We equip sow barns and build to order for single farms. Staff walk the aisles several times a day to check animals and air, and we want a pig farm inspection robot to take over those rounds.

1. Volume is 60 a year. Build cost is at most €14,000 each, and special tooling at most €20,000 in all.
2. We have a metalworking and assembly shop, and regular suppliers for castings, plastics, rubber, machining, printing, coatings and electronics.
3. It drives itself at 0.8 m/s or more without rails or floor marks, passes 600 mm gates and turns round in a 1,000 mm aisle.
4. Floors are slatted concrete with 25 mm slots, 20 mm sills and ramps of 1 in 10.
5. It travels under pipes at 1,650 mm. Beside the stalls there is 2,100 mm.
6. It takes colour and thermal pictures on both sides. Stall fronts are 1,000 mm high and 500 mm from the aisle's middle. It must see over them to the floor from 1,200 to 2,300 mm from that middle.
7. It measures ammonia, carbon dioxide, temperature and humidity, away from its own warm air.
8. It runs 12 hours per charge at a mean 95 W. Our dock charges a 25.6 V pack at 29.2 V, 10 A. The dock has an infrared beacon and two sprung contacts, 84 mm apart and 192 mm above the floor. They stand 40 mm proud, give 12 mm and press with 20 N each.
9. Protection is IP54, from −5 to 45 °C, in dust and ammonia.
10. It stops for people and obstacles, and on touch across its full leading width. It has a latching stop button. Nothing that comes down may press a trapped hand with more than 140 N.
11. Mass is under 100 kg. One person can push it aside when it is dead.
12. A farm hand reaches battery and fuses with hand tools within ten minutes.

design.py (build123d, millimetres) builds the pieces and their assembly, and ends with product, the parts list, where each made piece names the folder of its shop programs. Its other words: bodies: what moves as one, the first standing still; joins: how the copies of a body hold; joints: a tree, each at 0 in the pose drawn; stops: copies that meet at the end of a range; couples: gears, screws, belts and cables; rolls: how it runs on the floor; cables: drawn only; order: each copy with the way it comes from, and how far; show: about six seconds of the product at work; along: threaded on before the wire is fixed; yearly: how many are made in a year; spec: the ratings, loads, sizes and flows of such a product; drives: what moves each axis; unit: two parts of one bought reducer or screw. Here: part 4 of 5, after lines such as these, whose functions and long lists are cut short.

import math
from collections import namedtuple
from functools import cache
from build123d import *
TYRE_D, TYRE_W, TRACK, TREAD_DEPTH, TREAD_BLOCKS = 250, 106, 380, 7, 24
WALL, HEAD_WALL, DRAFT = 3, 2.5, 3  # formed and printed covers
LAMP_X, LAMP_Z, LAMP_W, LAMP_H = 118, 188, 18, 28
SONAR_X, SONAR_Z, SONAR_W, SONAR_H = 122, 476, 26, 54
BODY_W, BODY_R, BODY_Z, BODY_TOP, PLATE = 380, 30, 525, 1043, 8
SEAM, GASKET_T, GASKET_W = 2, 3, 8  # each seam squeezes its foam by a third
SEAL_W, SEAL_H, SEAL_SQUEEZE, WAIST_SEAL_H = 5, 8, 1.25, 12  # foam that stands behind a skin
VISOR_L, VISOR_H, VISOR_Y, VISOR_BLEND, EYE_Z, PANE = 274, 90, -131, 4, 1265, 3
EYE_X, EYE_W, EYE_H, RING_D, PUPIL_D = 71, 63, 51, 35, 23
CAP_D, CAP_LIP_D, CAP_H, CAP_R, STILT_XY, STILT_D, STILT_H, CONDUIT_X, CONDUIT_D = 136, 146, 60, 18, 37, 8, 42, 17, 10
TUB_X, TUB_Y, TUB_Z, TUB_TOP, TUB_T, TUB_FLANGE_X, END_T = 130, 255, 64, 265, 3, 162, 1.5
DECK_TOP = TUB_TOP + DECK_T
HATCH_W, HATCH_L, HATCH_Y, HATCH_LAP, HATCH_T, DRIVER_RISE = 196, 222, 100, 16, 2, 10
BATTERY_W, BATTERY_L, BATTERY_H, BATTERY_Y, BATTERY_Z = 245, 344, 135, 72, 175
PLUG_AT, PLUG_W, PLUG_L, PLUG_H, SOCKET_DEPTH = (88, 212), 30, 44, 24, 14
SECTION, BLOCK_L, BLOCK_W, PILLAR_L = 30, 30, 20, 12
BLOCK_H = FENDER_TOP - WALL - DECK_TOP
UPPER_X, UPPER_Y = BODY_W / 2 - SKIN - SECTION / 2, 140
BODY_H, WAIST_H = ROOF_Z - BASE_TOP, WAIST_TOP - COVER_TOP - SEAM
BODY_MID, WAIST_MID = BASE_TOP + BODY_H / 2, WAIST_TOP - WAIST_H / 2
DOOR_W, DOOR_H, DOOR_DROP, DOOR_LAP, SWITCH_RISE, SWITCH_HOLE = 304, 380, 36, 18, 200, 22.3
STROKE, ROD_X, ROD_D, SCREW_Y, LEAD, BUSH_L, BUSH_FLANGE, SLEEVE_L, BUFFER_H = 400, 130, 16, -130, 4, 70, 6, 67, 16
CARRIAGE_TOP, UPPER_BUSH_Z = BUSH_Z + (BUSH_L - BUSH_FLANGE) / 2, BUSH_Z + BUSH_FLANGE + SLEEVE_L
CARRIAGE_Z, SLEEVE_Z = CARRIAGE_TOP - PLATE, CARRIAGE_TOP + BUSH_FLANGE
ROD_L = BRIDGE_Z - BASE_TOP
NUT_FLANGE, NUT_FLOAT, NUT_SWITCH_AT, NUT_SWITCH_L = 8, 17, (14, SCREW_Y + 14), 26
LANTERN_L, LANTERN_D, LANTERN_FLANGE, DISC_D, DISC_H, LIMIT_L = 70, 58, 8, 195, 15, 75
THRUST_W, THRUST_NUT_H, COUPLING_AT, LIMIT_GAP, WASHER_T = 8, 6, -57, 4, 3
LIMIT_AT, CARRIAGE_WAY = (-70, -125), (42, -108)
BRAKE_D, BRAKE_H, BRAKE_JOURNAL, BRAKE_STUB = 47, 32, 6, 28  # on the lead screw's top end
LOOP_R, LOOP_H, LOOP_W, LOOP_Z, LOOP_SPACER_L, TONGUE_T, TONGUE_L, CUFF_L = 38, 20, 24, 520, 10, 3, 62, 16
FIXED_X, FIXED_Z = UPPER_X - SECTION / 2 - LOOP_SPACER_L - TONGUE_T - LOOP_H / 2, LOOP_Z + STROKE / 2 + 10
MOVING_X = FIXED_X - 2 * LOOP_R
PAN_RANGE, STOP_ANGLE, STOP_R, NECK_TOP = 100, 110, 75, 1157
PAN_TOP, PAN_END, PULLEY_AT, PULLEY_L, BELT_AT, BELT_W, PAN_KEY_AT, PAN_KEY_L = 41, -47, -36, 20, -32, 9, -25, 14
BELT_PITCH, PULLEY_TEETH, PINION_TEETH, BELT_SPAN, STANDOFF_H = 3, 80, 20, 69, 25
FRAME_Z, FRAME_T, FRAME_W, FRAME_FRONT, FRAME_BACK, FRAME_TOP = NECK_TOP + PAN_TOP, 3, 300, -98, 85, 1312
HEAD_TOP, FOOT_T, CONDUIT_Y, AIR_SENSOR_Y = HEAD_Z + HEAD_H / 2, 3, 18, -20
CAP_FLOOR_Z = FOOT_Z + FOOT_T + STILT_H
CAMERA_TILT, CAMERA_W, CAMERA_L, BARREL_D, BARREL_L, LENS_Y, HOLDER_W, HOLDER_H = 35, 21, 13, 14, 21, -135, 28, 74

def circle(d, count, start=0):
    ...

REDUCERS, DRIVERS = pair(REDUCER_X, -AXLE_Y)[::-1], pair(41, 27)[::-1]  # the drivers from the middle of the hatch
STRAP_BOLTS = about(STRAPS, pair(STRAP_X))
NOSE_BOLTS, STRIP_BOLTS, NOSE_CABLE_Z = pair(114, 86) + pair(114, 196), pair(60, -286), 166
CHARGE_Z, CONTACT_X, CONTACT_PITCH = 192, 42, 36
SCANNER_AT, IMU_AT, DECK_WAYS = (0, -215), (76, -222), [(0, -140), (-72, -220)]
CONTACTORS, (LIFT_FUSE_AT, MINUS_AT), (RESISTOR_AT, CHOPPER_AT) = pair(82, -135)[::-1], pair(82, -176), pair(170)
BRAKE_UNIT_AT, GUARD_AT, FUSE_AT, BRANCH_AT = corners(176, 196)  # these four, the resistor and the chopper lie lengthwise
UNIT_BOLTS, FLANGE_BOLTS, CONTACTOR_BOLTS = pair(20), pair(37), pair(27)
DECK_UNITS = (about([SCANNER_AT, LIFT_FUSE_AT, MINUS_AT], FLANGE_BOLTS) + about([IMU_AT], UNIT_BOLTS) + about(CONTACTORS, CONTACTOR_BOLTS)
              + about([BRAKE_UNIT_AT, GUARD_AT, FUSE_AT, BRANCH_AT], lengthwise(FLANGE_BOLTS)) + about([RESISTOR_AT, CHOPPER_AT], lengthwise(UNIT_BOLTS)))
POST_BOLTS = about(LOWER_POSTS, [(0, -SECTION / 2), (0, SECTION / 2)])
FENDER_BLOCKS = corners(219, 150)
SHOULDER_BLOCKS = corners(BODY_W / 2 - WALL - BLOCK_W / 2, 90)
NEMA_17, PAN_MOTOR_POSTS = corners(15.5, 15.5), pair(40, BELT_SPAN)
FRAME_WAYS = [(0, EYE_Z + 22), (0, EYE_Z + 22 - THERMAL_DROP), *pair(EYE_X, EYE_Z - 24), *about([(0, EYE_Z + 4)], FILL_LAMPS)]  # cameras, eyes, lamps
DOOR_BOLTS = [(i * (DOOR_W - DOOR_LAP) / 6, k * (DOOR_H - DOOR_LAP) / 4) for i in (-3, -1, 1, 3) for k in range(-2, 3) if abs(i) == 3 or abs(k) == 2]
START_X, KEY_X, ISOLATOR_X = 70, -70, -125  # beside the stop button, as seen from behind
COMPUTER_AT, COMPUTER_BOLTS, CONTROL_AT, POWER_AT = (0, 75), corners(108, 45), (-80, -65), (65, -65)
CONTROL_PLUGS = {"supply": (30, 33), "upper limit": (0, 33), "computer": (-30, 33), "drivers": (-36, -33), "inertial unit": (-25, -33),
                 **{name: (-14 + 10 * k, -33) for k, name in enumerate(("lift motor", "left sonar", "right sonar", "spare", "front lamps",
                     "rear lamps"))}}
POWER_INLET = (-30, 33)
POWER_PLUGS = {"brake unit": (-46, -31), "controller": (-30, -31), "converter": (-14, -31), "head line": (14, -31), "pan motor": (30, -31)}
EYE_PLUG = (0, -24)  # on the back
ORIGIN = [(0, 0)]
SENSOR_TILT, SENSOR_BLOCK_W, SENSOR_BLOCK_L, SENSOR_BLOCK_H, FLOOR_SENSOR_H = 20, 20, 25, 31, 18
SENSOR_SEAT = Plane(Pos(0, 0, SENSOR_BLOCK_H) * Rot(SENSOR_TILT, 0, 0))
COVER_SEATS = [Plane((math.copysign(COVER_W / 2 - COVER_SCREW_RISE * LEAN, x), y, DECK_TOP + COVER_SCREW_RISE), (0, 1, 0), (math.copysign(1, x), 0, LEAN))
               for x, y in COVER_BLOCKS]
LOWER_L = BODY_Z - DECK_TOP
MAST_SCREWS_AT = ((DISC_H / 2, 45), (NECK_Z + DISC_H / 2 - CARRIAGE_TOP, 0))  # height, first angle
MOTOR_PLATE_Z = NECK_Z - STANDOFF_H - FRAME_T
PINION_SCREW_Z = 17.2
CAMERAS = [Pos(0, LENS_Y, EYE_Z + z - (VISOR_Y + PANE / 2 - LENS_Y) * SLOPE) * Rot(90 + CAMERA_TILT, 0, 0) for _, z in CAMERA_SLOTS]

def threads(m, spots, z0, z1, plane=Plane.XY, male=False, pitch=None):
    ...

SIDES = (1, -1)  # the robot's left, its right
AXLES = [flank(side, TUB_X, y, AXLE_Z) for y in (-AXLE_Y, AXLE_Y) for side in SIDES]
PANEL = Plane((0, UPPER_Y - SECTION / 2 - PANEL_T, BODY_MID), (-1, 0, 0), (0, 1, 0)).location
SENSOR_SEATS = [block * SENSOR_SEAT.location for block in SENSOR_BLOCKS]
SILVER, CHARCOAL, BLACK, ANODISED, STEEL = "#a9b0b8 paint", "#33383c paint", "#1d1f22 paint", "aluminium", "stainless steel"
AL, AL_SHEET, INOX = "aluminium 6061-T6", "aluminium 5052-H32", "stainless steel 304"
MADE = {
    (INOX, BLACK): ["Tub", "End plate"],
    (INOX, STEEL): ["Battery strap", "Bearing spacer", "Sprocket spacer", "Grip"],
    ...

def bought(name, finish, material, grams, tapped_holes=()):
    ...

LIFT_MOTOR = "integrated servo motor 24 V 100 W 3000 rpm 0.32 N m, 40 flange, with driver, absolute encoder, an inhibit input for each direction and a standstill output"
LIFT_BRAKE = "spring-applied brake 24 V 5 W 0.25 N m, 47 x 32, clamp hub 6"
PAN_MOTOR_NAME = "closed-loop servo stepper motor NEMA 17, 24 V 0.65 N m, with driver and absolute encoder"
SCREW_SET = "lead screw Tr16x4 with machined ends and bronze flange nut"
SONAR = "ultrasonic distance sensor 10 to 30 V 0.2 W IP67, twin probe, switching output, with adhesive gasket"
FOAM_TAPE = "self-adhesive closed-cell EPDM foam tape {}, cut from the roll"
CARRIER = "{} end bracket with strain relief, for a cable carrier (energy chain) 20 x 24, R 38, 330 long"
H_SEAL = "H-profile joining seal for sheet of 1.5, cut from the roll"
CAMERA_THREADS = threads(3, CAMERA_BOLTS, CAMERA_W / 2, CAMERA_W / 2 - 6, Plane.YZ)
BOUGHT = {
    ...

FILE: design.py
    "Precharge resistor": bought("wirewound resistor 22 ohm 25 W in an aluminium case", ANODISED, "aluminium", 15),
    "Braking chopper": bought("braking chopper (shunt regulator), on at 30.5 V, with its resistor of 3.3 ohm: 280 W for 2 s, 25 W lasting", ANODISED, "aluminium", 90),
    "Floor sensor": bought("3D time-of-flight obstacle sensor 10 to 30 V 2 W, field 100 x 40 degrees, with switching outputs for two zones", "black plastic", "PC", 30),
    "Charge guard": bought("ideal diode module 40 V with a fuse of 15 A", "black plastic", "PBT-GF30", 70),
    "Terminal sleeve": bought("tinned copper spacer sleeve 4.3 x 10 x 12", "nickel", "copper", 7),
    "Terminal washer": bought("conical washer DIN 6796 M4, drawn pressed flat", STEEL, "stainless spring steel 301", 0.4),
    "Ring terminal": bought("crimp ring terminal M4 for 2.5 mm2", "nickel", "copper", 0.5),
    "Waist pillar": bought("round pillar 12 x 12 with flats, stud M5, tapped M5", ANODISED, "aluminium", 4,
                           threads(5, ORIGIN, PILLAR_L, 3) + threads(5, ORIGIN, 0, -7, male=True)),
    "Waist gasket": bought(FOAM_TAPE.format("4 x 12"), "black rubber", "foam", 5), "Waist seal": bought(FOAM_TAPE.format("5 x 12"), "black rubber", "foam", 12),
    "Cover gasket": bought(FOAM_TAPE.format("5 x 8"), "black rubber", "foam", 12), "Shell gasket": bought(FOAM_TAPE.format("5 x 8"), "black rubber", "foam", 10),
    "Waist seam seal": bought(H_SEAL, "black rubber", "rubber EPDM", 3), "Body seam seal": bought(H_SEAL, "black rubber", "rubber EPDM", 11),
    "Contactor": bought("DC contactor 100 A, coil 24 V 2 W with suppressor, mirror contact", "black plastic", "PBT-GF30", 190),
    "Slot nut": bought("T-slot nut M5, slot 8, with spring ball", "zinc steel", "steel", 9, threads(5, ORIGIN, -0.5, -7.5)),
    "Sonar": bought(SONAR, "black plastic", "ABS", 24), "Sonar probe": bought(SONAR, "#7c848c paint", "aluminium", 2),
    "Stop button": bought("emergency stop button, mushroom 40, two NC contacts, IP65", "red plastic", "PC", 60,
                          threads(22, ORIGIN, 0, -14, male=True, pitch=1)),
    "Start button": bought("push button switch 22 mm, start and reset, IP65", "green plastic", "PC", 35, threads(22, ORIGIN, 0, -14, male=True, pitch=1)),
    "Brake release": bought("key switch 22 mm, 24 V 2 A, one NO and one NC contact, IP65", "black plastic", "PC", 55, threads(22, ORIGIN, 0, -14, male=True, pitch=1)),
    "Dock receiver": bought("infrared receiver for a dock's beacon, 22 mm, 5 V 0.1 W, USB and a switching output, IP65", "black plastic", "PC", 20,
                            threads(22, ORIGIN, 0, -14, male=True, pitch=1)),
    "Isolator": bought("battery isolator switch 32 V 100 A, IP65", "red plastic", "PA6-GF30", 110, threads(22, ORIGIN, 0, -14, male=True, pitch=1)),
    "Switch nut": bought("panel nut M22x1", "zinc steel", "brass", 9, threads(22, ORIGIN, 0, 5, pitch=1)),
    "Computer": bought("fanless industrial computer 12 V 25 W, 8 GB, 128 GB, CAN, Ethernet", "#3a3d42 paint", "aluminium", 1300),
    "Safety relay": bought("programmable two-channel safety relay 24 V 4 W: 32 inputs, speed and direction monitor for two encoders, 16 timed outputs, "
                           "contacts of 6 A, Ethernet", "yellow plastic", "PC", 240),
    "Network switch": bought("Ethernet switch, five ports, 12 V 2 W", "#27496d paint", "steel", 180),
    "Converter": bought("isolated DC-DC converter, 18 to 36 V in, 12 V 8 A and 24 V 1.5 A out", ANODISED, "aluminium", 260),
    "Lift buffer": bought("rubber buffer ring 15.5 x 28 x 16", "black rubber", "rubber NBR", 8),
    "Lead screw": bought(SCREW_SET, "steel", "steel", 700, threads(12, ORIGIN, -24, -15.5, male=True)), "Lead nut": bought(SCREW_SET, "brass", "bronze", 200),
    "Lead nut screw": bought("socket shoulder screw 5 x 25, M4", STEEL, INOX, 6, threads(4, ORIGIN, 0, 8, male=True)),
    "Nut switch": bought("inductive proximity sensor, smooth barrel 4, 10 to 30 V, range 1.5", STEEL, INOX, 3),
    "Bridge pillar": bought("spacer sleeve 6.4 x 16 x 65", ANODISED, "aluminium", 30), "Fixed end spacer": bought("spacer sleeve 5.3 x 10 x 10", ANODISED, "aluminium", 1.5),
    "Fixed cable carrier end": bought(CARRIER.format("fixed"), "black plastic", "PA6-GF30", 60),
    "Moving cable carrier end": bought(CARRIER.format("moving"), "black plastic", "PA6-GF30", 10),
    "Lift coupling": bought("clamp shaft coupling 25 x 30, bores 8 and 8", ANODISED, "aluminium", 34),
    "Lift brake": bought(LIFT_BRAKE, BLACK, "steel", 240), "Lift brake hub": bought(LIFT_BRAKE, "steel", "steel", 45),
    "Lift motor": bought(LIFT_MOTOR, BLACK, "aluminium", 560), "Lift motor shaft": bought(LIFT_MOTOR, "steel", "steel", 44),
    "Limit switch": bought("inductive proximity sensor M12x1, 10 to 30 V, range 8 on all metals", "nickel", "brass", 35,
                           threads(12, ORIGIN, -1, -LIMIT_L + 2, male=True)),
    "Ball bushing": bought("linear ball bearing LMKC16UU, centre flange", "steel", "steel", 190),
    "V-ring": bought("V-ring seal VA-55", "black rubber", "rubber NBR", 5), "Neck seal": bought("V-ring seal VL-200, greased", "black rubber", "rubber NBR", 20),
    "Pan pulley": bought("toothed pulley HTD 3M, 80 teeth, bore 40 with keyway", ANODISED, "aluminium", 125),
    "Pan pinion": bought("toothed pulley HTD 3M, 20 teeth, bore 5", ANODISED, "aluminium", 11, threads(3, [(0, PINION_SCREW_Z)], 2.5, 7, Plane.YZ)),
    "Pan belt": bought("toothed belt HTD 300-3M-9, 3 mm pitch", "black rubber", "rubber CR", 7),
    "Pan lock nut, thread lock": bought("bearing lock nut KM8, M40x1.5", "steel", "steel", 85, threads(40, ORIGIN, 0, 9, pitch=1.5)),
    "Pan motor": bought(PAN_MOTOR_NAME, BLACK, "aluminium", 520, threads(3, NEMA_17, 0, -4.5)), "Pan motor shaft": bought(PAN_MOTOR_NAME, "steel", "steel", 13),
    "Motor plate spacer": bought("spacer sleeve 4.3 x 10 x 25", ANODISED, "aluminium", 4),
    "Pan buffer": bought("rubber hose 7.5 x 12.5, cut to 24", "black rubber", "rubber NBR", 2),
    "Pan stop spacer": bought("spacer sleeve 5.3 x 8 x 25", STEEL, INOX, 6),
    "Pan stop pin": bought("hexagon pillar M5 x 25, tapped through", STEEL, INOX, 7, threads(5, ORIGIN, 0, STANDOFF_H)),
    "Video server": bought("embedded video server 9 to 36 V 6 W: Ethernet, Wi-Fi, 4G, audio, outputs of 12 V and 5 V", "#3a3d42 paint", "aluminium", 170),
    "Colour camera": bought("colour camera module 5 V 1.5 W, field 100 x 75 degrees", "#40454c plastic", "aluminium", 25, CAMERA_THREADS),
    "Thermal camera": bought("thermal camera module 5 V 0.7 W with germanium window, field 92 x 74 degrees", "#2a2426 plastic", "aluminium", 25, CAMERA_THREADS),
    "Fill lamp": bought("LED lamp 12 V 0.25 W, 5 mm, with leads and resistor", "white plastic", "PC", 2),
    "Sensor post": bought("round pillar 8 x 42, stud M4, tapped M3", STEEL, INOX, 17,
                          threads(3, ORIGIN, 0, 9) + threads(4, ORIGIN, STILT_H, STILT_H + 9, male=True)),
    "Air sensor": bought("air sensor 12 V 1 W: ammonia, carbon dioxide, temperature, humidity", "white plastic", "ABS", 90, threads(5, UNIT_BOLTS, 0, 9)),
    "Antenna": bought("adhesive puck antenna, Wi-Fi and 4G", "black plastic", "ABS", 40)}


def some(name, first, last=None):
    return [f"{name}-{k}" for k in range(first, (last or first) + 1)]


def share(name, k, count):
    """The copies of a piece that belong to the k-th of several like groups, counted from 1."""
    return some(name, count * (k - 1) + 1, count * k)


def ones(*names):
    return [f"{name}-1" for name in names]


def join(how, copies, hosts):
    """Joins the copies to their hosts, in even shares."""
    hosts = [hosts] if isinstance(hosts, str) else hosts
    return [[copy, hosts[k * len(hosts) // len(copies)], how] for k, copy in enumerate(copies)]


def put(copies, way=None, travel=30):
    copies = [copies] if isinstance(copies, str) else copies
    return {"put": copies, **({"from": list(way), "travel": travel} if way else {})}


def group(name, steps, way, travel):
    return [{"group": name, "steps": steps}, put("@" + name, way, travel)]


def swung_in(name, steps, rise, way):
    """A group that is brought in level under the tower, and then let down."""
    return [{"group": name, "steps": steps}, {"put": ["@" + name], "path": [[0, 0, rise], [400 * v for v in way]]}]


UP, DOWN, FRONT, REAR, LEFT, RIGHT = (0, 0, 1), (0, 0, -1), (0, -1, 0), (0, 1, 0), (1, 0, 0), (-1, 0, 0)
WHEELS = ["left front wheel", "right front wheel", "left rear wheel", "right rear wheel"]
AXLE_COPIES = some("Drive axle", 1, 2) + some("Rear axle", 1, 2)
NOSES = ones("Front nose", "Rear nose")


def wheel_body(k):
    singles = ["Bearing spacer", "Sprocket spacer", "Sprocket", "Axle nut, thread lock", "Hub", "Hub washer", "Hub screw, thread lock", "Rim", "Tyre"]
    singles += ["Reducer key", "Reducer output"] * (k < 3)
    return [AXLE_COPIES[k - 1], *(f"{name}-{k}" for name in singles), *share("Axle bearing inner ring", k, 2), *share("Axle key", k, 2),
            *share("Wheel bolt, thread lock", k, 4)]


def bearing(name, k):
    return [f"{name} inner ring-{k}", f"{name} outer ring-{k}"]


def nose_steps(k, out, back):
    steps = [put(NOSES[k - 1]), put(share("Nose insert", k, 4), back, 12), put(share("Strip insert", k, 2), DOWN, 12), put(share("Lamp lens", k, 2), out, 10),
             {"put": share("Marker lamp", k, 2), "path": [[20 * v for v in back], [0, 0, -30], [50 * v for v in back]]},
             put(f"Touch strip-{k}", DOWN), put(share("Strip screw", k, 2), DOWN)]
    if k == 2:
        steps += [put(some("Contact insert", 1, 4), out, 10), put("Charging plate-1", out), put(some("Charging contact", 1, 2), out),
                  put(some("Contact screw", 1, 4) + some("Terminal screw", 1, 2), out),
                  *(put(some(name, 1, 2), back, 25) for name in ("Terminal sleeve", "Ring terminal", "Terminal washer", "Terminal nut"))]
    return [*group(f"nose {k}", steps, out, 40), put(share("Nose screw", k, 4), back)]


def gearmotor_steps(k):
    steps = [put([f"Reducer-{k}", f"Reducer output-{k}", f"Reducer input-{k}"]), put([f"Drive motor-{k}", f"Drive motor shaft-{k}"], REAR, 40),
             put(share("Motor screw", k, 4), REAR, 20), put(f"Torque arm-{k}", DOWN), put(share("Reducer screw", k, 4), DOWN)]
    return [put(f"Arm mount-{k}", UP, 210), *group(f"gearmotor {k}", steps, UP, 200), put(f"Arm mount-{k + 2}", DOWN), put(f"Anchor sleeve-{k}", DOWN),
            put(f"Anchor washer-{k}", DOWN), put(f"Anchor screw, thread lock-{k}", DOWN, 45)]


def axle_steps(k):
    out, into = (LEFT, RIGHT) if k % 2 else (RIGHT, LEFT)
    cap = [put(f"Seal cap-{k}"), put(f"Axle seal-{k}", out, 12)]
    steps = [put(AXLE_COPIES[k - 1]), put(bearing("Axle bearing", 2 * k), into, 180), put(f"Bearing spacer-{k}", into, 160),
             put(bearing("Axle bearing", 2 * k - 1), into, 150),
             put(f"Axle housing-{k}", into, 180), put(f"Housing O-ring-{k}", into, 130), put(f"Sprocket spacer-{k}", into, 130),
             *group(f"seal cap {k}", cap, out, 50),
             put(share("Seal cap screw", k, 3), out), put(share("Axle key", k, 2), UP, 12),
             put(f"Sprocket-{k}", into, 120), put(f"Axle nut, thread lock-{k}", into, 90)] + [put(f"Reducer key-{k}", UP, 12)] * (k < 3)
    return [*group(f"axle {k}", steps, out, 140), put(share("Housing screw", k, 4), out), put(f"Hub-{k}", out, 40), put(f"Hub washer-{k}", out),
            put(f"Hub screw, thread lock-{k}", out)]


def block_steps(k):
    return [put(share("Glue block", k, 4), DOWN, 80), put(share("Block insert", k, 4), DOWN, 12)]


def post_steps(name, k, nuts, length):
    return [put(f"{name}-{k}", UP), *(put(f"Slot nut-{n}", UP, length) for n in nuts)]


def sides(name, right, left, travel=20):
    return [put([f"{name}-{k}" for k in right], RIGHT, travel), put([f"{name}-{k}" for k in left], LEFT, travel)]


def mast_screws(row):
    return [put(f"Mast screw, thread lock-{4 * row + k + 1}", (x, y, 0), 60) for k, (x, y) in enumerate(circle(2, 4, MAST_SCREWS_AT[row][1]))]


def from_the_side(name, first, spots, rise):
    """Screws that are brought in sideways, and then along their axis."""
    return [{"put": [f"{name}-{first + k}" for k, (x, _) in enumerate(spots) if x * side > 0], "path": [[0, 0, rise], [side * 120, 0, 0]]} for side in SIDES]


DECK_STEPS = [put("Deck-1"), put(some("Deck nut", 1, len(DECK_UNITS)), DOWN, 10), put("Deck gasket-1", DOWN), put(some("Deck grommet", 1, 2), UP, 15),
              put("Cover gasket-1", UP), put(some("Cover block", 1, 8), UP), put(some("Cover block screw", 1, 8), DOWN),
              put(ones("Laser scanner", "Inertial unit", "Main fuse", "Branch fuse", "Charge guard", "Lift fuse", "Minus post", "Brake unit", "Precharge resistor",
                       "Braking chopper") + some("Contactor", 1, 2), UP), put(some("Deck unit screw", 1, len(DECK_UNITS)), UP, 60),
              put(some("Floor sensor block", 1, 2), UP), put(some("Sensor block screw", 1, 4), DOWN), put(some("Floor sensor", 1, 2), UP),
              put(some("Floor sensor screw", 1, 4), tuple(SENSOR_SEAT.z_dir)),
              *(step for k in range(1, 5) for step in post_steps("Lower post", k, (2 * k - 1, 2 * k), LOWER_L)), put(some("Post screw", 1, 8), DOWN, 35),
              *sides("Waist pillar", (1, 2, 7, 8), (3, 4, 5, 6))]
HATCH_STEPS = [put("Hatch-1"), put("Drain plug-1", DOWN), put("Drain nut-1", UP), put(some("Driver spacer", 1, 8), UP), put(some("Motor driver", 1, 2), UP),
               put(some("Driver screw, thread lock", 1, 8), DOWN)]
LANTERN_STEPS = [put("Thrust nut, thread lock-1", DOWN), put("Lift motor housing-1", DOWN, 80), put(some("Lift housing screw", 1, 4), DOWN, 90)]
LIFT_MOTOR_STEPS = [put("Lift coupling-1", DOWN, 60), put(ones("Lift motor", "Lift motor shaft"), DOWN, 40), put(some("Lift motor screw", 1, 4), DOWN, 20)]
CARRIAGE_STEPS = [put("Carriage-1"), put("Lift grommet-1", UP, 15), put(some("Ball bushing", 1, 2), UP, 50), put(some("Bushing sleeve", 1, 2), UP, 50),
                  put(some("Ball bushing", 3, 4), UP, 50), put(some("Upper bushing screw", 1, 8), UP, 45),
                  put(ones("Lead screw", "Lead nut"), DOWN, 520), put(some("Lead nut screw", 1, 4), DOWN, 40), put("Nut switch-1", UP, 15),
                  put("Moving cable carrier end-1", DOWN), put(some("Moving end screw", 1, 2), LEFT, 20),
                  put("Mast foot-1", UP), put(some("Mast foot screw", 1, 4), DOWN), put("Mast-1", UP), *mast_screws(0)]
RAISED = {copy: [0, 0, STROKE] for copy in [c for step in CARRIAGE_STEPS for c in step["put"]] + some("Bushing screw", 1, 8) if copy != "Lead screw-1"}
PANEL_STEPS = [put("Electronics panel-1"), put(some("Board standoff", 1, 10) + some("Panel nut", 1, 10), FRONT, 12),
               put(ones("Computer", "Safety relay", "Network switch", "Converter"), REAR), put(some("Panel unit screw", 1, 10), REAR, 60),
               put(ones("Controller board", "Distribution board"), REAR), put(some("Board screw", 1, 10), REAR)]
PAN_MOTOR_STEPS = [put(ones("Pan motor", "Pan motor shaft")), put("Pan motor plate-1", UP, 35), put(some("Pan motor screw", 1, 4), UP), put("Pan pinion-1", UP),
                   put("Pinion set screw-1", LEFT, 10)]
PAN_STEPS = [put("Pan shaft-1"), put("V-ring-1", DOWN, 100), put("Pan retainer-1", DOWN, 90), put(bearing("Pan bearing", 2), DOWN, 90),
             put("Pan spacer-2", DOWN, 70), put(bearing("Pan bearing", 1), DOWN, 70),
             put("Pan housing-1", DOWN, 90), put(some("Retainer screw", 1, 3), UP), put("Neck plate-1", DOWN, 60), put(some("Pan housing screw", 1, 4), UP),
             put("Pan spacer-1", DOWN, 50),
             put("Pan key-1", LEFT, 10), put("Pan pulley-1", DOWN, 40), put("Pan lock nut, thread lock-1", DOWN),
             # the slack belt is hung over the pulley; the pinion rises into it 8 nearer to the pulley, and is then drawn out until the belt is taut
             {"put": ["Pan belt-1"], "in_place": "threaded"}, put(some("Motor plate spacer", 1, 2), DOWN),
             {"group": "pan motor", "steps": PAN_MOTOR_STEPS}, {"put": ["@pan motor"], "path": [[0, -8, 0], [0, 0, -40]]},
             put(some("Motor plate screw", 1, 2), DOWN, 50), put(some("Pan stop spacer", 1, 2), UP), put(some("Pan buffer", 1, 2), UP),
             put(some("Pan stop screw", 1, 2), UP, 40)]
TOWER_STEPS = [put("Lift base-1"), *(step for k, nuts in enumerate(((9, 10), (11, 12, 21, 22), (13, 14, 17, 20), (15, 16, 18, 19)), 1)
                                     for step in post_steps("Upper post", k, nuts, BODY_H)),
               put(some("Post screw", 17, 20), DOWN, 35), put("Waist seal-1", DOWN), put("Shell gasket-1", UP, BODY_H + 10),
               put(some("Fixed end spacer", 1, 2), RIGHT), put("Fixed cable carrier end-1", RIGHT), put(some("Fixed end screw", 1, 2), RIGHT),
               *group("panel", PANEL_STEPS, UP, BODY_H), put(some("Panel screw", 1, 4), FRONT, 15),
               put(some("Guide rod", 1, 2), UP), put(some("Rod washer", 1, 2), DOWN), put(some("Rod screw", 1, 2), DOWN),
               put(some("Lift buffer", 1, 2), UP, ROD_L + 20),
               put("Limit switch-1", UP, 50), put("Limit switch nut-1", UP, 45), put("Limit switch nut-2", DOWN, 40),
               *group("carriage", CARRIAGE_STEPS, UP, ROD_L + 70), put(bearing("Thrust bearing", 2), DOWN, 50), put(bearing("Thrust bearing", 1), DOWN, 50),
               *LANTERN_STEPS,
               # first alignment: with the carriage down, the rods' feet place both stacks of bushings, which are then tightened through the lift base
               put(some("Bushing screw", 1, 8), DOWN, 90),
               *group("roof", [put("Top plate-1"), put("Shell gasket-2", DOWN), put("Body gasket-1", UP)], UP, 170), put(some("Post screw", 21, 24), UP, 35),
               # a cup presses both rings of the top bearing at once, while an anvil backs the lead screw's foot through the empty motor housing
               put(bearing("Top bearing", 1), UP, 15), *LIFT_MOTOR_STEPS,
               put(some("Lift buffer", 3, 4), UP), put(some("Bridge pillar", 1, 4), UP), put(some("Rod bridge", 1, 2), UP),
               put(some("Rod washer", 3, 4), UP), put(some("Rod screw", 3, 4), UP), put(some("Bridge washer", 1, 4), UP),
               # second alignment: the carriage is wound to the top, where it places the rods' upper ends, and the bridges are tightened there
               {**put(some("Bridge screw", 1, 4), UP, 100), "aside": RAISED},
               put(ones("Lift brake", "Lift brake hub"), UP, 40), put(some("Lift brake screw", 1, 3), UP, 50),
               put("Limit switch-2", UP, 70), put("Limit switch nut-3", UP),
               {"put": ["Limit switch nut-4"], "path": [[0, 0, -60], [0, -100, 0]]}]
CAMERA_STEPS = [put("Camera holder-1"), put(some("Holder insert", 1, 4), REAR, 10), put("Camera gasket-1", FRONT),
                put(ones("Colour camera", "Thermal camera"), (0, math.cos(math.radians(CAMERA_TILT)), math.sin(math.radians(CAMERA_TILT))), 60),
                put(some("Camera screw", 1, 4), LEFT, 20)]
FRAME_STEPS = [put("Head frame-1"), put(some("Head grommet", 1, 6), REAR, 12), put(some("Eye standoff", 1, 4), REAR, 20), put(some("Head block", 1, 4), DOWN),
               put(some("Head block screw", 1, 8), UP), put("Pan stop pin-1", DOWN), put("Frame screw, thread lock-5", UP),
               *group("cameras", CAMERA_STEPS, FRONT, 30), put(some("Holder screw", 1, 4), REAR), put(some("Eye board", 1, 2), FRONT),
               put(some("Eye board screw", 1, 4), FRONT),
               put(some("Server nut", 1, 2), DOWN, 10), put("Video server-1", UP),
               put(some("Server screw", 1, 2), UP, 35)]
VISOR_STEPS = [put("Visor-1"), put(some("Eye diffuser", 1, 2), REAR), *(put(some(name, 1, 2), FRONT) for name in ("Eye panel", "Eye ring", "Eye pupil")),
               put(some("Fill lamp", 1, 2), REAR)]
FACE_STEPS = [put("Head front-1"), put(some("Head insert", 1, 2), UP, 10), put(some("Face insert", 1, 2), REAR, 10), put("Visor tape-1", FRONT),
              put("Head gasket-1", REAR),
              *group("visor", VISOR_STEPS, FRONT, 30),
              *(step for k, out, into in ((1, LEFT, RIGHT), (2, RIGHT, LEFT)) for step in (
                  *group(f"side cap {k}", [put(f"Side cap-{k}"), put(share("Side cap insert", k, 2), into, 10)], out, 20),
                  put(share("Side cap screw", k, 2), into, 15)))]
SENSOR_STEPS = [put("Sensor cap-1"), put(some("Cap insert", 1, 4), DOWN, 15), put("Antenna-1", DOWN, 70),
                *group("sensor floor", [put("Sensor floor-1"), put("Air sensor-1", UP), put(some("Air sensor screw", 1, 2), DOWN)], DOWN, 40),
                put(some("Sensor post", 1, 4), DOWN), put(some("Conduit", 1, 2), DOWN), put("Sensor foot-1", DOWN), put(some("Stilt screw", 1, 4), DOWN),
                put(some("Conduit bung", 1, 2), DOWN), put("Foot gasket-1", DOWN)]
REAR_SHELL_STEPS = [put("Rear shell-1"), put(some("Door nut", 1, len(DOOR_BOLTS)), REAR, 10),
                    put(ones("Stop button", "Start button", "Brake release", "Isolator"), REAR, 55), put(some("Switch nut", 1, 4), FRONT, 55)]
ORDER = [
    put("Tub-1"), put("End plate-1", FRONT), put("End plate-2", REAR), *sides("Tub nut", [*range(1, 5), *range(9, 13)], [*range(5, 9), *range(13, 17)], 10),
    put(some("Tub nut", 17, 26) + some("Hatch nut", 1, 10), DOWN, 10),
    put("Cable gland-1", FRONT), put("Cable gland-2", REAR), put("Gland nut-1", REAR), put("Gland nut-2", FRONT),
    *nose_steps(1, FRONT, REAR), *nose_steps(2, REAR, FRONT),
    put(some("Shoe shim", 1, 2), UP, 70), put(some("Chain shoe", 1, 2), UP, 70), put(some("Shoe washer", 1, 4), DOWN), put(some("Shoe screw", 1, 4), DOWN, 70),
    *gearmotor_steps(1), *gearmotor_steps(2),
    *(step for k in range(1, 5) for step in axle_steps(k)),
    {"put": some("Chain", 1, 2), "in_place": "threaded"},  # each is laid on open and closed with a connecting link, its clip inward
    put("Hatch gasket-1", DOWN), *group("hatch", HATCH_STEPS, DOWN, 70), put(some("Hatch screw, thread lock", 1, 10), DOWN),
    *group("tray", [put("Battery tray-1"), *sides("Tray nut", (1, 2), (3, 4), 10)], UP, 130), *sides("Tray screw, thread lock", (3, 4), (1, 2)),
    *group("deck", DECK_STEPS, UP, 30), put(some("Deck screw", 5, 10), UP),
    *group("fender", [put("Fender-1"), *block_steps(1)], UP, 320), *from_the_side("Cover screw", 1, FENDER_BLOCKS, -70),
    *group("tower", TOWER_STEPS, UP, 200), *from_the_side("Post screw", 9, POST_BOLTS, 36),
    {"put": ["Battery-1"], "path": [[0, 0, DECK_TOP + SEAL_H + 2 - BATTERY_Z], [0, 400, 0]]},
    *(step for k in (1, 2) for step in swung_in(f"strap {k}", [put(f"Battery strap-{k}"), put(f"Battery pad-{k}", DOWN)], 50, LEFT)),
    *from_the_side("Deck screw", 1, STRAP_BOLTS, 60), put("Battery plug-1", UP),
    *swung_in("front cover", [put("Front cover-1"), put("Scanner window-1", REAR, 15), put(some("Cover seam gasket", 1, 2), REAR)], BLOCK_H + 4, FRONT),
    put("Rear cover-1", REAR, 300), *(put(f"Cover screw-{k}", tuple(seat.z_dir)) for k, seat in enumerate(COVER_SEATS, 5)),
    *(step for k, out in enumerate((LEFT, RIGHT, LEFT, RIGHT), 1)
      for step in (put([f"Rim-{k}", f"Tyre-{k}"], out, 130), put(share("Wheel bolt, thread lock", k, 4), out))),
    *group("shoulder", [put("Shoulder-1"), *block_steps(2)], UP, 170), *from_the_side("Shoulder screw", 1, SHOULDER_BLOCKS, -30), put("Wiper-1", UP, 70),
    *group("pan unit", PAN_STEPS, UP, 180), *mast_screws(1), put("Neck seal-1", UP, 40),
    *group("front waist", [put("Front waist-1"), put("Waist gasket-1", DOWN), put(some("Waist seam seal", 1, 2), REAR),
                           *(put([f"Sonar-{k}", *share("Sonar probe", k, 2)], FRONT) for k in (1, 2))], FRONT, 200),
    *group("rear waist", [put("Rear waist-1"), put("Waist gasket-2", DOWN), put("Dock receiver-1", REAR, 40), put("Switch nut-5", FRONT, 40),
                          *(put([f"Sonar-{k}", *share("Sonar probe", k, 2)], REAR) for k in (3, 4))], REAR, 200),
    *group("front shell", [put("Front shell-1"), put(some("Body seam seal", 1, 2), REAR)], FRONT, 200), *group("rear shell", REAR_SHELL_STEPS, REAR, 200),
    *sides("Waist screw", (1, 2, 7, 8), (3, 4, 5, 6)), *sides("Shell screw", (1, 4), (2, 3)),
    *sides("Grip", (2,), (1,), 60), *sides("Grip screw", (1, 4), (2, 3)),
    put("Door gasket-1", REAR), put("Door-1", REAR), put(some("Door screw", 1, len(DOOR_BOLTS)), REAR), put("Breather-1", REAR),
    *group("head frame", FRAME_STEPS, UP, 40), put(some("Frame screw, thread lock", 1, 4), UP), *group("face", FACE_STEPS, FRONT, 250),
    put(some("Face screw", 1, 2), REAR, 15), put(some("Head screw", 1, 2), FRONT, 45),
    *group("head back", [put("Head back-1"), put(some("Head insert", 3, 4), UP, 10)], REAR, 150), put(some("Head screw", 3, 4), REAR, 45),
    *group("air sensors", SENSOR_STEPS, UP, 20), put(some("Sensor foot screw", 1, 4), UP)]

JOINS = [
    *join("weld", some("End plate", 1, 2), "Tub-1"),  # TIG fillet, inside
    *join("press", some("Tub nut", 1, 26) + some("Hatch nut", 1, 10), "Tub-1"), *join("press", some("Tray nut", 1, 4), "Battery tray-1"),
    *join("press", some("Deck nut", 1, len(DECK_UNITS)), "Deck-1"), *join("press", some("Door nut", 1, len(DOOR_BOLTS)), "Rear shell-1"),
    *join("press", some("Board standoff", 1, 10) + some("Panel nut", 1, 10), "Electronics panel-1"),
    *join("press", some("Eye standoff", 1, 4) + some("Server nut", 1, 2), "Head frame-1"),
    # the knurled inserts are melted in, not pressed cold
    *join("press", some("Nose insert", 1, 8), NOSES), *join("press", some("Strip insert", 1, 4), NOSES),
    *join("press", some("Contact insert", 1, 4), "Rear nose-1"),
    *join("press", some("Block insert", 1, 8), some("Glue block", 1, 8)), *join("press", some("Side cap insert", 1, 4), some("Side cap", 1, 2)),
    *join("press", some("Head insert", 1, 4), ones("Head front", "Head back")), *join("press", some("Face insert", 1, 2), "Head front-1"),
    *join("press", some("Cap insert", 1, 4), "Sensor cap-1"), *join("press", some("Holder insert", 1, 4), "Camera holder-1"),

    *join("press", some("Axle bearing inner ring", 1, 8), AXLE_COPIES), *join("press", some("Axle seal", 1, 4), some("Seal cap", 1, 4)),
    *join("press", some("Pan bearing outer ring", 1, 2), "Pan housing-1"),
    *join("press", some("Thrust bearing inner ring", 1, 2) + ones("Top bearing inner ring"), "Lead screw-1"),
    ["Top bearing outer ring-1", "Top plate-1", "press"],
    ["Carriage-1", "Lead nut-1", "rests"],
    ["Battery plug-1", "Battery-1", "press"],  # its sprung contacts grip
    # these rubber rings hold by their own stretch
    ["V-ring-1", "Pan shaft-1", "press"], ["Neck seal-1", "Mast-1", "press"], *join("press", some("Conduit bung", 1, 2), some("Conduit", 1, 2)),
    *join("press", some("Housing O-ring", 1, 4), some("Axle housing", 1, 4)),
    *join("press", some("Lift buffer", 1, 4), some("Guide rod", 1, 2) * 2), *join("press", some("Pan buffer", 1, 2), some("Pan stop spacer", 1, 2)),
    *join("clamp", some("Reducer input", 1, 2), some("Drive motor shaft", 1, 2)), ["Lift coupling-1", "Lead screw-1", "clamp"],
    ["Lift coupling-1", "Lift motor shaft-1", "clamp"], ["Lift brake hub-1", "Lead screw-1", "clamp"],
    *join("glue", some("Lamp lens", 1, 4), NOSES), *join("glue", some("Marker lamp", 1, 4), NOSES),
    *join("glue", some("Battery pad", 1, 2), some("Battery strap", 1, 2)),
    *join("glue", some("Glue block", 1, 8), ones("Fender", "Shoulder")), ["Scanner window-1", "Front cover-1", "glue"],
    ["Wiper-1", "Shoulder-1", "glue"], ["Breather-1", "Door-1", "glue"], ["Nut switch-1", "Carriage-1", "glue"], ["Foot gasket-1", "Sensor foot-1", "glue"],

    ["Hatch gasket-1", "Tub-1", "glue"], *join("glue", ones("Deck gasket", "Cover gasket"), "Deck-1"),
    *join("glue", some("Cover seam gasket", 1, 2), "Front cover-1"), *join("glue", some("Waist gasket", 1, 2), ones("Front waist", "Rear waist")),
    *join("glue", ones("Waist seal", "Shell gasket"), "Lift base-1"), *join("glue", ["Shell gasket-2", "Body gasket-1"], "Top plate-1"),
    *join("glue", some("Sonar", 1, 2) + some("Waist seam seal", 1, 2), "Front waist-1"), *join("glue", some("Body seam seal", 1, 2), "Front shell-1"),
    ["Door gasket-1", "Rear shell-1", "glue"], ["Head gasket-1", "Head front-1", "glue"],
    ["Camera gasket-1", "Camera holder-1", "glue"], *join("glue", some("Sonar", 3, 4), "Rear waist-1"),
    ["Visor tape-1", "Head front-1", "glue"], ["Visor-1", "Visor tape-1", "glue"],
    *join("glue", some("Eye diffuser", 1, 2) + some("Fill lamp", 1, 2), "Visor-1"),
    *(j for name in ("Eye panel", "Eye ring", "Eye pupil") for j in join("glue", some(name, 1, 2), some("Eye diffuser", 1, 2))),
    *(j for host in ones("Sensor floor", "Sensor foot") for j in join("glue", some("Conduit", 1, 2), host)), ["Antenna-1", "Sensor cap-1", "glue"]]

BODIES = {
    "base": ["Tub-1"],
    **{name: wheel_body(k) for k, name in enumerate(WHEELS, 1)},
    "left rotor": ones("Reducer input", "Drive motor shaft"), "right rotor": ["Reducer input-2", "Drive motor shaft-2"],
    "lift screw": ones("Lead screw", "Thrust nut, thread lock", "Lift coupling", "Lift motor shaft", "Lift brake hub",
                       "Top bearing inner ring") + some("Thrust bearing inner ring", 1, 2),
    "mast": ones("Carriage", "Lead nut", "Mast foot", "Mast", "Neck plate", "Pan housing", "Pan retainer", "Pan belt", "Pan motor",
                 "Pan motor plate", "Lift grommet", "Nut switch", "Moving cable carrier end", "Neck seal")
    + [c for name, n in (("Ball bushing", 4), ("Bushing sleeve", 2), ("Upper bushing screw", 8), ("Moving end screw", 2),
                         ("Bushing screw", 8), ("Lead nut screw", 4), ("Mast foot screw", 4), ("Mast screw, thread lock", 8),
                         ("Pan housing screw", 4),
                         ("Pan bearing outer ring", 2), ("Retainer screw", 3),
                         ("Pan motor screw", 4), ("Motor plate spacer", 2), ("Motor plate screw", 2), ("Pan buffer", 2), ("Pan stop spacer", 2),
                         ("Pan stop screw", 2)) for c in some(name, 1, n)],
    "pan rotor": ones("Pan motor shaft", "Pan pinion", "Pinion set screw"),
    "head": ones("Pan shaft", "V-ring", "Pan key", "Pan pulley", "Pan lock nut, thread lock", "Pan stop pin", "Head frame", "Video server", "Colour camera",
                 "Thermal camera", "Head front", "Head back", "Visor", "Visor tape", "Head gasket",
                 "Camera holder", "Camera gasket", "Foot gasket", "Sensor foot", "Sensor floor", "Sensor cap", "Air sensor", "Antenna")
    + [c for n, names in ((2, ("Pan bearing inner ring", "Pan spacer", "Face insert", "Eye board", "Side cap", "Eye diffuser", "Eye panel", "Eye ring",
                               "Eye pupil", "Fill lamp", "Conduit", "Air sensor screw", "Face screw", "Server nut", "Server screw", "Conduit bung")),
                          (4, ("Head block", "Head screw", "Camera screw", "Eye standoff", "Eye board screw", "Side cap insert",
                               "Side cap screw", "Head insert", "Sensor foot screw", "Sensor post", "Stilt screw", "Cap insert", "Holder insert", "Holder screw")),
                          (8, ("Head block screw",)), (6, ("Head grommet",)), (5, ("Frame screw, thread lock",))) for name in names for c in some(name, 1, n)]}

# Rails:
#   25.6 V, 60 A: battery > plug > main fuse > isolator > first contactor > second contactor > both motor drivers (20 A each, 40 peak) > drive motors
#     The chopper lies across the drivers: when the battery is cold or full and takes no charge, it burns a stop's 185 W and holds the rail under 31 V
#   25.6 V, 15 A: second contactor > lift fuse > lift motor (5.5 A, 15.5 peak)
#   25.6 V, 10 A: isolator > branch fuse > distribution board > converter (7.5 A fuse), head line (2 A), controller board (1 A), brake unit's charger (1 A),
#     and through two contacts of the safety relay in series (6 A) the pan motor (3 A fuse, 1.7 A)
#   24 V regulated, 1.5 A: converter > safety relay > both contactor coils, floor sensors, rear sonars, nut switch, lower limit switch, and through the brake unit both brakes (0.3 A each)
#   12 V, 8 A: converter > computer, network switch, laser scanner
#   12 V, 1 A: the controller board's regulator > front sonars, upper limit switch, inertial unit and marker lamps
#   25.6 V, 0.2 A: controller board > lift brake, which is fed only while the lift moves; its leads run with the upper limit switch's
#   head line, through the energy chain and the pan shaft: video server > cameras, eye boards, fill lamps, air sensor, antenna
#   29.2 V, 10 A: charging contacts > charge guard (15 A fuse; its diode keeps the contacts dead off the dock) > isolator > battery and its heater
# Stop circuit, all on the safety relay. It reads both wheel encoders, and so knows speed and direction. Each driver has a line of its own
# with stop, creep, forward inhibit, backward inhibit and the fault contact; the lift motor has one with up inhibit, down inhibit and standstill.
#   Stop button, latched until the start button is pressed: the lift is inhibited and the drivers' stop inputs ramp down at 0.3 g; 0.4 s later both
#     contactors and the pan's contacts open and the brakes lose their supply. The brakes alone give 0.37 g, and the wheels lift at 0.42 or more.
#   The start button works only if both mirror contacts are closed. The first contactor closes, the resistor across the second
#     charges the drives for 1 s, and then the second closes.
#   The outer field (1 m) of the scanner or of a floor sensor sets creep, 0.1 m/s, which takes 0.26 m from full speed; backward it is always set.
#     An inner field (0.4 m) or the front strip sets the forward inhibit, a rear sonar or the rear strip the backward one. These don't latch:
#     the robot can back off. From 0.1 m/s it stops in 10 mm, and a strip gives 25.
#   The rear sonars are muted while the dock receiver sees the beacon and the computer asks to dock; the rear strip stays live.
#   A driver's fault, or an encoder that shows a wheel too fast, not slowing or turning the inhibited way, opens the contactors and drops the brakes at once.
#   The nut switch sets the lift's down inhibit: the nut stops within 5 mm of its 17 of float, and the way up and the wheels stay free.
#     If the motor reports no standstill after 0.1 s, the contactors open at once, and the nut has sunk by 12 at most.
#   The lower limit switch sets the lift's down inhibit too, and tells the relay that the head is down. Without its signal, as with a broken
#     wire, the relay caps the speed at 0.8 m/s.
#   The key switch opens the stop circuit and feeds both brakes from the brake unit's own pack: a dead robot is pushed by hand.
# Data: computer > controller board > CAN to both drivers, the inertial unit and the lift motor; computer > CAN to the pan motor, USB to the dock receiver;
#   Ethernet from the switch to computer, safety relay, scanner and video server.
def cable(d, colour, *points, body="base"):
    """Points are (x, y, z); the name of a body among them holds for those that follow."""
    through = []
    for point in points:
        if isinstance(point, str):
            body = point
        else:
            through.append([body, list(point)])
    ends = [Vector(p) for _, p in through]
    for k, row in enumerate(through):
        ways = [(b - a).normalized() / (b - a).length for a, b in zip(ends[max(k - 1, 0):k + 1], ends[max(k, 1):k + 2])]
        row.append([round(v, 3) for v in sum(ways, Vector()).normalized()])
    return {"d": d, "finish": f"{colour} rubber", "through": through}


def socket(board_at, spot):
    return tuple((PANEL * Pos(board_at[0] + spot[0], board_at[1] + spot[1], 15)).position)


CONTROL, POWER = ({name: socket(at, spot) for name, spot in plugs.items()}
                  for at, plugs in ((CONTROL_AT, CONTROL_PLUGS), (POWER_AT, POWER_PLUGS | {"battery": POWER_INLET})))
PLUS, MINUS = ((PLUG_AT[0] + PLUG_W / 2, PLUG_AT[1] + y, BATTERY_Z + BATTERY_H + PLUG_H / 2) for y in (8, -8))


def stud(unit_at, x, y=0, height=28):
    return unit_at[0] + x, unit_at[1] + y, DECK_TOP + height


FIRST_IN, FIRST_OUT, SECOND_IN, SECOND_OUT = (stud(at, x, height=54) for at in CONTACTORS for x in (11, -11))
DRIVER_PLUG_Z = TUB_Z - SEAM + DRIVER_RISE + 40
MINUS_IN, MINUS_OUT = stud(MINUS_AT, 22), stud(MINUS_AT, -22)


def switch_lead(x, dx=0):
    """Up into a switch of the rear shell's row."""
    return [(dx - x, 156, BODY_MID + SWITCH_RISE - z) for z in (40, 10)]


def down(start, dx=0):
    """From a socket on the electronics panel down through the lift base."""
    x, y, z = start
    return [(x + dx, y, z), (x + dx, y + 22, z - 18), (x + dx, 166, 600), (x + dx, 163, 545), (x + dx, 158, 505)]


def forward(points, x, z):
    """On under the lift base to the front, above the way by which the battery comes out."""
    start = points[-1][0]
    return [*points, (start, 124, z + 8), ((3 * start + x) / 4, 70, z), (x, -70, z)]


def from_unit(x, y=150):
    """From a socket of the panel's lowest row down through the lift base."""
    return [(x, 137, 585), (x, 139, 560), (x, y, 505)]


def up_from_unit(x):
    return [(x, 137, 585), (x + 2, 143, 562), (x + 6, 166, 566), (x + 14, 170, 640)]


def through_deck(way, dx, dy):
    x, y = DECK_WAYS[way]
    return [(x + dx, y + dy, DECK_TOP + 12), (x + dx, y + dy, TUB_TOP - 12)]


def into_tub(points, dx, dy):
    """A signal line, by the deck's second way."""
    x, y = DECK_WAYS[1]
    return [*forward(points, x + dx, 442), (x + dx, -135, 424), (x + dx, y + 24, 340), *through_deck(1, dx, dy), (x + dx + 22, y + dy + 12, 215)]


def under_battery(x):
    return [(x, -132, 190), (x, -106, 167), (x, -50, 165), (x, 40, 165)]


def to_driver(x0, x):
    """A service loop, which lets the hatch down by 150, into a driver's rear terminals."""
    return [*under_battery(x0), (x, 150, 164), (x, 208, 162), (x, 236, 138), (x, 212, DRIVER_PLUG_Z + 2), (x, 189, DRIVER_PLUG_Z)]


def from_relay(x):
    """From the safety relay's second row down through the lift base."""
    return [(x, 150, 585), (x, 152, 550), (x, 152, 505)]


def to_brake_unit(points, dx):
    return [*forward(points, dx - 122, 446), (dx - 130, -122, 420), (dx - 160, -170, 356), stud(BRAKE_UNIT_AT, dx, 10, 50)]


def to_nose(end, x, z):
    """Out through the gland, at a place in its bundle; end is -1 at the front."""
    inside = [(x - 10, -205, 192), (x, -224, 175)] if end < 0 else [*under_battery(3 * x), (x, 190, NOSE_CABLE_Z + z)]
    return [*inside, *((x, end * (TUB_Y + y), NOSE_CABLE_Z + z) for y in (-14, 4, 22))]


def loop(dx=0, dy=0):
    """The energy chain from its fixed end to its moving end: 210 + 119 long, of which the full lift needs 200 + 119."""
    bend = [(FIXED_X - LOOP_R + x, dy - UPPER_Y, LOOP_Z - z) for x, z in circle(2 * (LOOP_R + dx), 8)[:5]]
    return [*((FIXED_X + dx, dy - UPPER_Y, z) for z in (FIXED_Z, LOOP_Z + 20)), *bend[:4], "mast", bend[4]]


def into_mast(points, dx, dy):
    """Drag-chain cable: through the panel's top window, tied along the left posts, and through the energy chain to the carriage's underside."""
    across = [(118, 148, 825), (116, 148, 915), (102, 140, 954), (104, 120, 964), (134, 94, 962), (172, 40, 950), (172, -66, 925), (148, -116, 870)]
    return [*points, *((x + dx, y + dy, z + dy) for x, y, z in across), (FIXED_X + dx, dy - UPPER_Y, FIXED_Z + TONGUE_L), *loop(dx, dy),
            (MOVING_X - dx, dy - UPPER_Y, LOOP_Z + CUFF_L), (MOVING_X - dx - 4, dy - UPPER_Y + 12, CARRIAGE_Z - 16 - dy)]


def up_the_mast(dx, dy):
    return [(38 - dx, -84, CARRIAGE_Z - 15 - dy), (25 - dx, dy - 56, CARRIAGE_Z - 10 - dy), (20 - dx, dy - 42, CARRIAGE_Z + 20)]


CABLES = [
    cable(6, "red", PLUS, (128, 220, 319), (152, 219, 303), stud(FUSE_AT, 0, 22)),
    cable(6, "red", stud(FUSE_AT, 0, -22), (172, 166, 330), (160, 158, 390), (144, 154, 440), (122, 156, 485), (110, 162, 522), (116, 168, 562), (142, 174, 640),
          (148, 174, 750), (147, 174, 870), *switch_lead(ISOLATOR_X, -4)),
    cable(6, "red", *switch_lead(ISOLATOR_X, 4)[::-1], (156, 174, 870), (156, 176, 750), (150, 177, 640), (108, 172, 570), (96, 164, 520), (96, 146, 470), (96, 100, 444),
          (96, -70, 440), (96, -118, 410), (93, -134, 360), FIRST_IN),
    cable(6, "red", FIRST_OUT, (40, -120, 330), (-40, -120, 330), SECOND_IN),
    *(cable(6, "red", SECOND_OUT, (-88, -139, 348), (-62, -144, 354), (dx - 28, -144, 332), (dx - 4, -144, 306), *through_deck(0, dx, -4),
            *to_driver(2 * dx, x + 10)) for (x, _), dx in zip(DRIVERS, (11, -11))),
    cable(6, "black", MINUS, (122, 200, 323), (134, 174, 326), (134, 100, 324), (134, -70, 324), (133, -130, 322), (125, -164, 306), MINUS_IN),
    *(cable(6, "black", MINUS_OUT, (40, -170, 312), (dx + 14, -158, 310), *through_deck(0, dx, -10), *to_driver(3 * dx, x - 10))
      for (x, _), dx in zip(DRIVERS, (4, -4))),
    *(cable(3, "red", start, (start[0] - 14, -122, 340), (-124 - dx, -100, 342), (-131 - dx, -52, 340), (-150, -24 + dx, 322), stud(RESISTOR_AT, 0, 2 * dx - 4, 15))
      for start, dx in ((SECOND_IN, 0), (SECOND_OUT, 4))),
    *(cable(4, colour, *start, (122 + dx, -100, 346), (130 + dx, -52, 344), (152, -22 + dx, 332), stud(CHOPPER_AT, 0, 2 * dx - 5, 36))
      for colour, dx, start in (("red", 0, [SECOND_OUT, (-76, -116, 342), (-30, -103, 338), (30, -103, 338), (96, -108, 346)]),
                                ("black", 5, [MINUS_IN, (112, -166, 326), (118, -134, 342)]))),
    cable(5, "red", SECOND_OUT, (-103, -152, 327), (-106, -170, 315), stud(LIFT_FUSE_AT, -22)),
    cable(5, "red", stud(LIFT_FUSE_AT, 22), (-54, -174, 328), (-10, -172, 338), (36, -166, 348), (52, -144, 374), (28, -134, 383)),
    cable(5, "black", MINUS_OUT, (62, -168, 340), (56, -138, 372), (28, -128, 377)),
    cable(6, "red", FIRST_IN, (80, -120, 334), (44, -111, 336), (-44, -111, 336), (-100, -111, 336), (-128, -98, 333), (-134, -60, 326), (-134, 100, 324), (-144, 146, 318),
          (-162, 166, 303), stud(BRANCH_AT, 0, -22)),
    cable(5, "red", *down(POWER["battery"], 2.5), (-60, 154, 468), (-120, 152, 450), (-152, 158, 410), (-164, 180, 360), (-172, 212, 326), stud(BRANCH_AT, 0, 22)),
    cable(5, "black", *forward(down(POWER["battery"], -2.5), 46, 450), (48, -116, 424), (58, -162, 372), (60, -175, 325), MINUS_OUT),
    *(cable(4, colour, *start, *through_deck(0, s * 5, 6), *to_nose(1, s * 2.2, 1.8), (s * 14, 292, 168), (s * 34, 310, 173), (s * CONTACT_X, 317.5, CHARGE_Z - 5))
      for s, colour, start in ((1, "red", [stud(GUARD_AT, 0, -22), (150, -208, 306), (100, -192, 320), (40, -160, 330), (12, -140, 316)]),
                               (-1, "black", [MINUS_OUT, (36, -164, 320), (4, -140, 316)]))),
    cable(4, "red", stud(GUARD_AT, 0, 22), (160, -162, 316), (122, -144, 330), FIRST_IN),
    *(cable(d, colour, (x + dx / 3, 28, 160), (x + dx, 70, 160), (x + dx, 122, 160), (x + dx, 148, 138), (x + dx, 122, DRIVER_PLUG_Z + 3),
            (x + dx, 79, DRIVER_PLUG_Z + 1))
      for x, _ in DRIVERS for d, colour, dx in ((7, "orange", 12), (5, "green", -12))),
    *(cable(3, "orange", stud(BRAKE_UNIT_AT, 16, dy, 40), (-124, dy - 200, 320), (-88, dy - 214, 306), *through_deck(1, -8, dy), (x / 2 - 36, -186, 208),
            *under_battery(x)[:3], (x, 3, 160)) for (x, _), dy in zip(REDUCERS, (-4, 4))),
    cable(4, "purple", *forward(down(CONTROL["drivers"]), 50, 456), (50, -112, 428), (44, -126, 345), (14, -129, 312), *through_deck(0, 0, 12), *to_driver(0, 18)),
    cable(4, "purple", *((x, 72, DRIVER_PLUG_Z + z) for x, z in ((15, 6), (10, 24), (-10, 24), (-15, 6)))),
    # from the safety relay to each driver: its four inputs and its fault contact; and from each driver's encoder output back
    *(cable(d, colour, *forward(from_relay(at + 3 * s), s * x, 452), (s * x, -110, 426), (s * (x - 8), -120, 346), (s * (dx + 6), dy - 138, 314),
            *through_deck(0, s * dx, dy), *to_driver(s * lane, s * end))
      for s in SIDES for d, colour, at, x, dx, dy, lane, end in ((5, "yellow", 84, 54, 12, 5, 17, 60), (4, "green", 96, 60, 7, 12, 27, 67))),
    # from the safety relay to the lift motor, the network switch, the dock receiver and both floor sensors
    cable(4, "yellow", *forward(from_relay(106), 70, 468), (68, -112, 436), (52, -133, 402), (28, -134, 392)),
    cable(5, "blue", (66, 150, 585), (62, 150, 556), (40, 148, 540), (8, 142, 540), (-12, 138, 558), (-16, 137, 585)),
    cable(3, "yellow", *from_relay(74)[:2], (68, 148, 505), (40, 140, 476), (14, 142, 463), (5, 160, WAIST_MID)),
    *(cable(4, "yellow", *forward(from_relay(115 + 3 * s), s * 108, 450), (s * 108, -112, 426), (s * 112, -160, 372), (s * 118, -196, 330),
            *(tuple((seat * Pos(0, y, FLOOR_SENSOR_H / 2)).position) for y in (24, 8))) for s, seat in zip(SIDES[::-1], SENSOR_SEATS)),
    cable(4, "red", POWER["converter"], (-51, 142, 662), (-53, 144, 610), (-54, 142, 585), (-64, 138, 562), (-84, 137, 564), (-88, 137, 585)),
    cable(4, "red", (-112, 137, 585), (-118, 138, 562), (-136, 142, 562), (-144, 144, 590), (-144, 144, 650), (-143, 144, 745), (-100, 138, 774),
          (-66, 137, 776), (-60, 137, 793)),
    cable(3, "red", (-96, 137, 585), (-90, 146, 556), (-45, 146, 552), (-32, 137, 568), (-30, 137, 585)),
    cable(3, "red", (-108, 137, 585), (-100, 150, 550), (0, 152, 546), (54, 146, 552), (65, 137, 568), (66, 137, 585)),
    cable(3, "red", *forward(from_unit(-104), -40, 462), (-40, -130, 436), (-34, -168, 345), (-16, -172, 300), (-10, -185, 284)),
    cable(3, "red", POWER["controller"], (-32, 158, 672), (-10, 160, 668), (8, 156, 690), (16, 148, 750), (32, 140, 770), CONTROL["supply"]),
    cable(4, "red", POWER["pan motor"], (-90, 160, 672), (-20, 170, 660), (40, 168, 625), (52, 156, 574), (66, 140, 562), (71, 137, 585)),
    cable(3, "red", *to_brake_unit(down(POWER["brake unit"]), -6)), cable(3, "yellow", *to_brake_unit(from_unit(95), 0)),
    cable(3, "yellow", *to_brake_unit([*switch_lead(KEY_X)[::-1], (40, 166, 932), (-120, 170, 930), (-152, 170, 880), (-150, 170, 640), (-122, 164, 550),
                                       (-118, 156, 505)], 6)),
    cable(4, "grey", CONTROL["computer"], (104, 138, 770), (80, 137, 776), (74, 137, 793)),
    cable(5, "blue", (10, 137, 585), (14, 142, 565), (20, 166, 570), (18, 168, 640), (14, 158, 740), (30, 138, 772), (35, 137, 793)),
    cable(5, "blue", *forward(from_unit(26, 140), 40, 470), (40, -134, 440), (36, -166, 350), (18, -168, 302), (10, -185, 284)),
    cable(3, "yellow", *forward(from_unit(108), 44, 462), (45, -136, 434), (40, -170, 350), (24, -171, 302), (18, -185, 284)),
    cable(4, "purple", *forward(down(CONTROL["lift motor"]), 64, 462), (62, -112, 428), (48, -126, 393), (28, -126, 390)),
    *(cable(3, "grey", *forward(down(CONTROL[name]), 0.9 * x, SONAR_Z - 16), (x, -130, SONAR_Z - 16), (x, -166, SONAR_Z - 14))
      for name, x in (("right sonar", -SONAR_X), ("left sonar", SONAR_X))),
    cable(3, "yellow", *from_unit(129, 140), (126, 148, 482), (SONAR_X, 166, SONAR_Z)),
    cable(3, "yellow", *from_unit(126, 134), (116, 131, 486), (90, 130, 482), (-90, 134, 480), (-118, 146, 477), (-SONAR_X, 166, SONAR_Z)),
    cable(3, "grey", (0, 160, WAIST_MID), (-2, 142, 468), (-6, 142, 505), (-6, 160, 560), (-6, 166, 640), (-6, 156, 745), (-9, 139, 774), (-10, 137, 793)),
    cable(3, "yellow", *forward(from_relay(77), -55, 462), (-69, -118, 470), (*LIMIT_AT, CARRIAGE_Z - LIMIT_GAP - LIMIT_L)),
    cable(3, "grey", CONTROL["upper limit"], (106, 154, 780), (108, 158, 925), (98, 158, 975), (104, 148, 1020), (114, 138, 1056), (156, 70, 1075),
          (164, 0, 1075), (150, -76, 1075), (60, -120, 1080), (26, -123, 1081), (13, -126, BODY_TOP + BRAKE_H)),
    cable(3, "grey", (-13, -126, BODY_TOP + BRAKE_H), (-26, -126, 1081), (-58, -126, 1080), (*LIMIT_AT, CARRIAGE_TOP + STROKE + LIMIT_GAP + LIMIT_L)),
    cable(3, "purple", *forward(down(CONTROL["inertial unit"]), 84, 456), (84, -150, 420), (80, -192, 345), stud(IMU_AT, 0, 21, 18)),
    cable(4, "yellow", (118, 137, 585), (124, 140, 562), (144, 150, 570), (148, 156, 640), (142, 160, 890), (110, 166, 930), (24, 160, 932), *switch_lead(0)),
    cable(3, "yellow", (112, 137, 585), (100, 150, 556), (-120, 166, 556), (-146, 166, 640), (-140, 160, 890), (-96, 158, 930), *switch_lead(START_X)),
    *(cable(3, "yellow", *forward(from_unit(122 + s), s * 116, 456), (s * 118, -112, 424), (s * 118, -122, 335), (s * 112, -124, 308), (s * 100, -126, 302))
      for s in SIDES),
    *(cable(3, "yellow", *into_tub(from_unit(x), 7, 4 * end), *to_nose(end, 0, -3.5), (0, end * 291, 145), (0, end * 286, 90), (0, end * 286, TUB_Z))
      for end, x in ((-1, 88), (1, 84))),
    *(cable(2.5, "grey", *into_tub(down(CONTROL[name], s * 2), s * 3 - 1, 5 * end), *to_nose(end, s * 3.4, -2.2),
            (s * 24, end * 292, 168), (s * 80, end * 286, 184), (s * 108, end * 288, LAMP_Z), (s * LAMP_X, end * 300, LAMP_Z))
      for name, end in (("front lamps", -1), ("rear lamps", 1)) for s in SIDES),
    cable(LOOP_H, "black", *loop()),  # the energy chain's links
    *(cable(5, colour, *into_mast(start, s * 4, -5), *up_the_mast(s * 4, -5), (10 - s * 3, -24, 800), (-s * 4, 0, 1060), (-s * 4, 0, NECK_TOP + PAN_END), "head",
            (-s * 4, 0, FRAME_Z + 6), (-s * 4, 10, FRAME_Z + 21), (-s * 4, 34, FRAME_Z + 16))
      for s, colour, start in ((-1, "black", [POWER["head line"], (-74, 160, 700), (0, 164, 740), (96, 160, 772)]), (1, "blue", [*up_from_unit(34), (104, 166, 760)]))),
    *(cable(4, colour, *into_mast(start, s * 4, 5), *up_the_mast(s * 4, 5), (18 - s * 3, -20, 800), (8 - s * 4, 20, 900), (-s * 5, 64, 990),
            (-s * 5, BELT_SPAN, MOTOR_PLATE_Z - 86))
      for s, colour, start in ((-1, "black", [*up_from_unit(76), (108, 168, 760)]), (1, "purple", [(66, 137, 793), (70, 144, 774), (100, 154, 776)]))),
    cable(3, "yellow", *into_mast([*up_from_unit(80), (114, 164, 760)], 0, 0), (44, -111, CARRIAGE_Z - 12), *((*CARRIAGE_WAY, z) for z in (CARRIAGE_Z, CARRIAGE_TOP + 4)),
          (37, -110, CARRIAGE_Z + 40), (19, -115, CARRIAGE_Z + 43), (*NUT_SWITCH_AT, CARRIAGE_Z + NUT_SWITCH_L)),
    *(cable(3, "black", (s * 40, 34, 1213), (s * 44, 0, 1216), (s * EYE_X, -70, EYE_Z + EYE_PLUG[1]), (s * EYE_X, -110, EYE_Z + EYE_PLUG[1]), body="head")
      for s in SIDES),
    # the fill lamps' leads are threaded through the frame before the face is slid on, and plugged in from behind
    *(cable(2, "black", (s * 44, 34, 1215), (s * 60, 0, 1232), (s * 110, -66, EYE_Z + 18), (s * 113, -98, EYE_Z + 18), (s * 113, -122, EYE_Z + 15), body="head")
      for s in SIDES),
    *(cable(3, "black", (s * 36, 34, 1215), (s * 26, -10, 1246), (s * 4, -70, z + 4), (0, FRAME_FRONT + 2, z), tuple((camera * Pos(0, 0, -BARREL_L - CAMERA_L)).position),
            body="head") for s, camera, (_, z) in zip(SIDES, CAMERAS, FRAME_WAYS)),
    *(cable(3, "black", (x, 45, 1225), (x, 30, 1270), (x, CONDUIT_Y, 1330), (x, CONDUIT_Y, HEAD_TOP), (x, CONDUIT_Y, CAP_FLOOR_Z + 4), *end, body="head")
      for x, end in ((-CONDUIT_X, [(-CONDUIT_X, 14, CAP_FLOOR_Z + 14), (-CONDUIT_X, 6, CAP_FLOOR_Z + 16)]),
                     (CONDUIT_X, [(CONDUIT_X, CONDUIT_Y, CAP_FLOOR_Z + CAP_H - WALL - 10)])))]

WHEEL_PLACES = [tuple((axle * Pos(0, 0, TRACK / 2 - TUB_X)).position) for axle in AXLES]
product = {
    "name": "Pig farm inspection robot",
    "yearly": 60,
    "pieces": {**{name: {"folder": name.lower().replace(" ", "_"), "material": material, "finish": finish} for (material, finish), names in MADE.items()
                  for name in names}, **BOUGHT},
    "bodies": BODIES,
    "joins": JOINS,
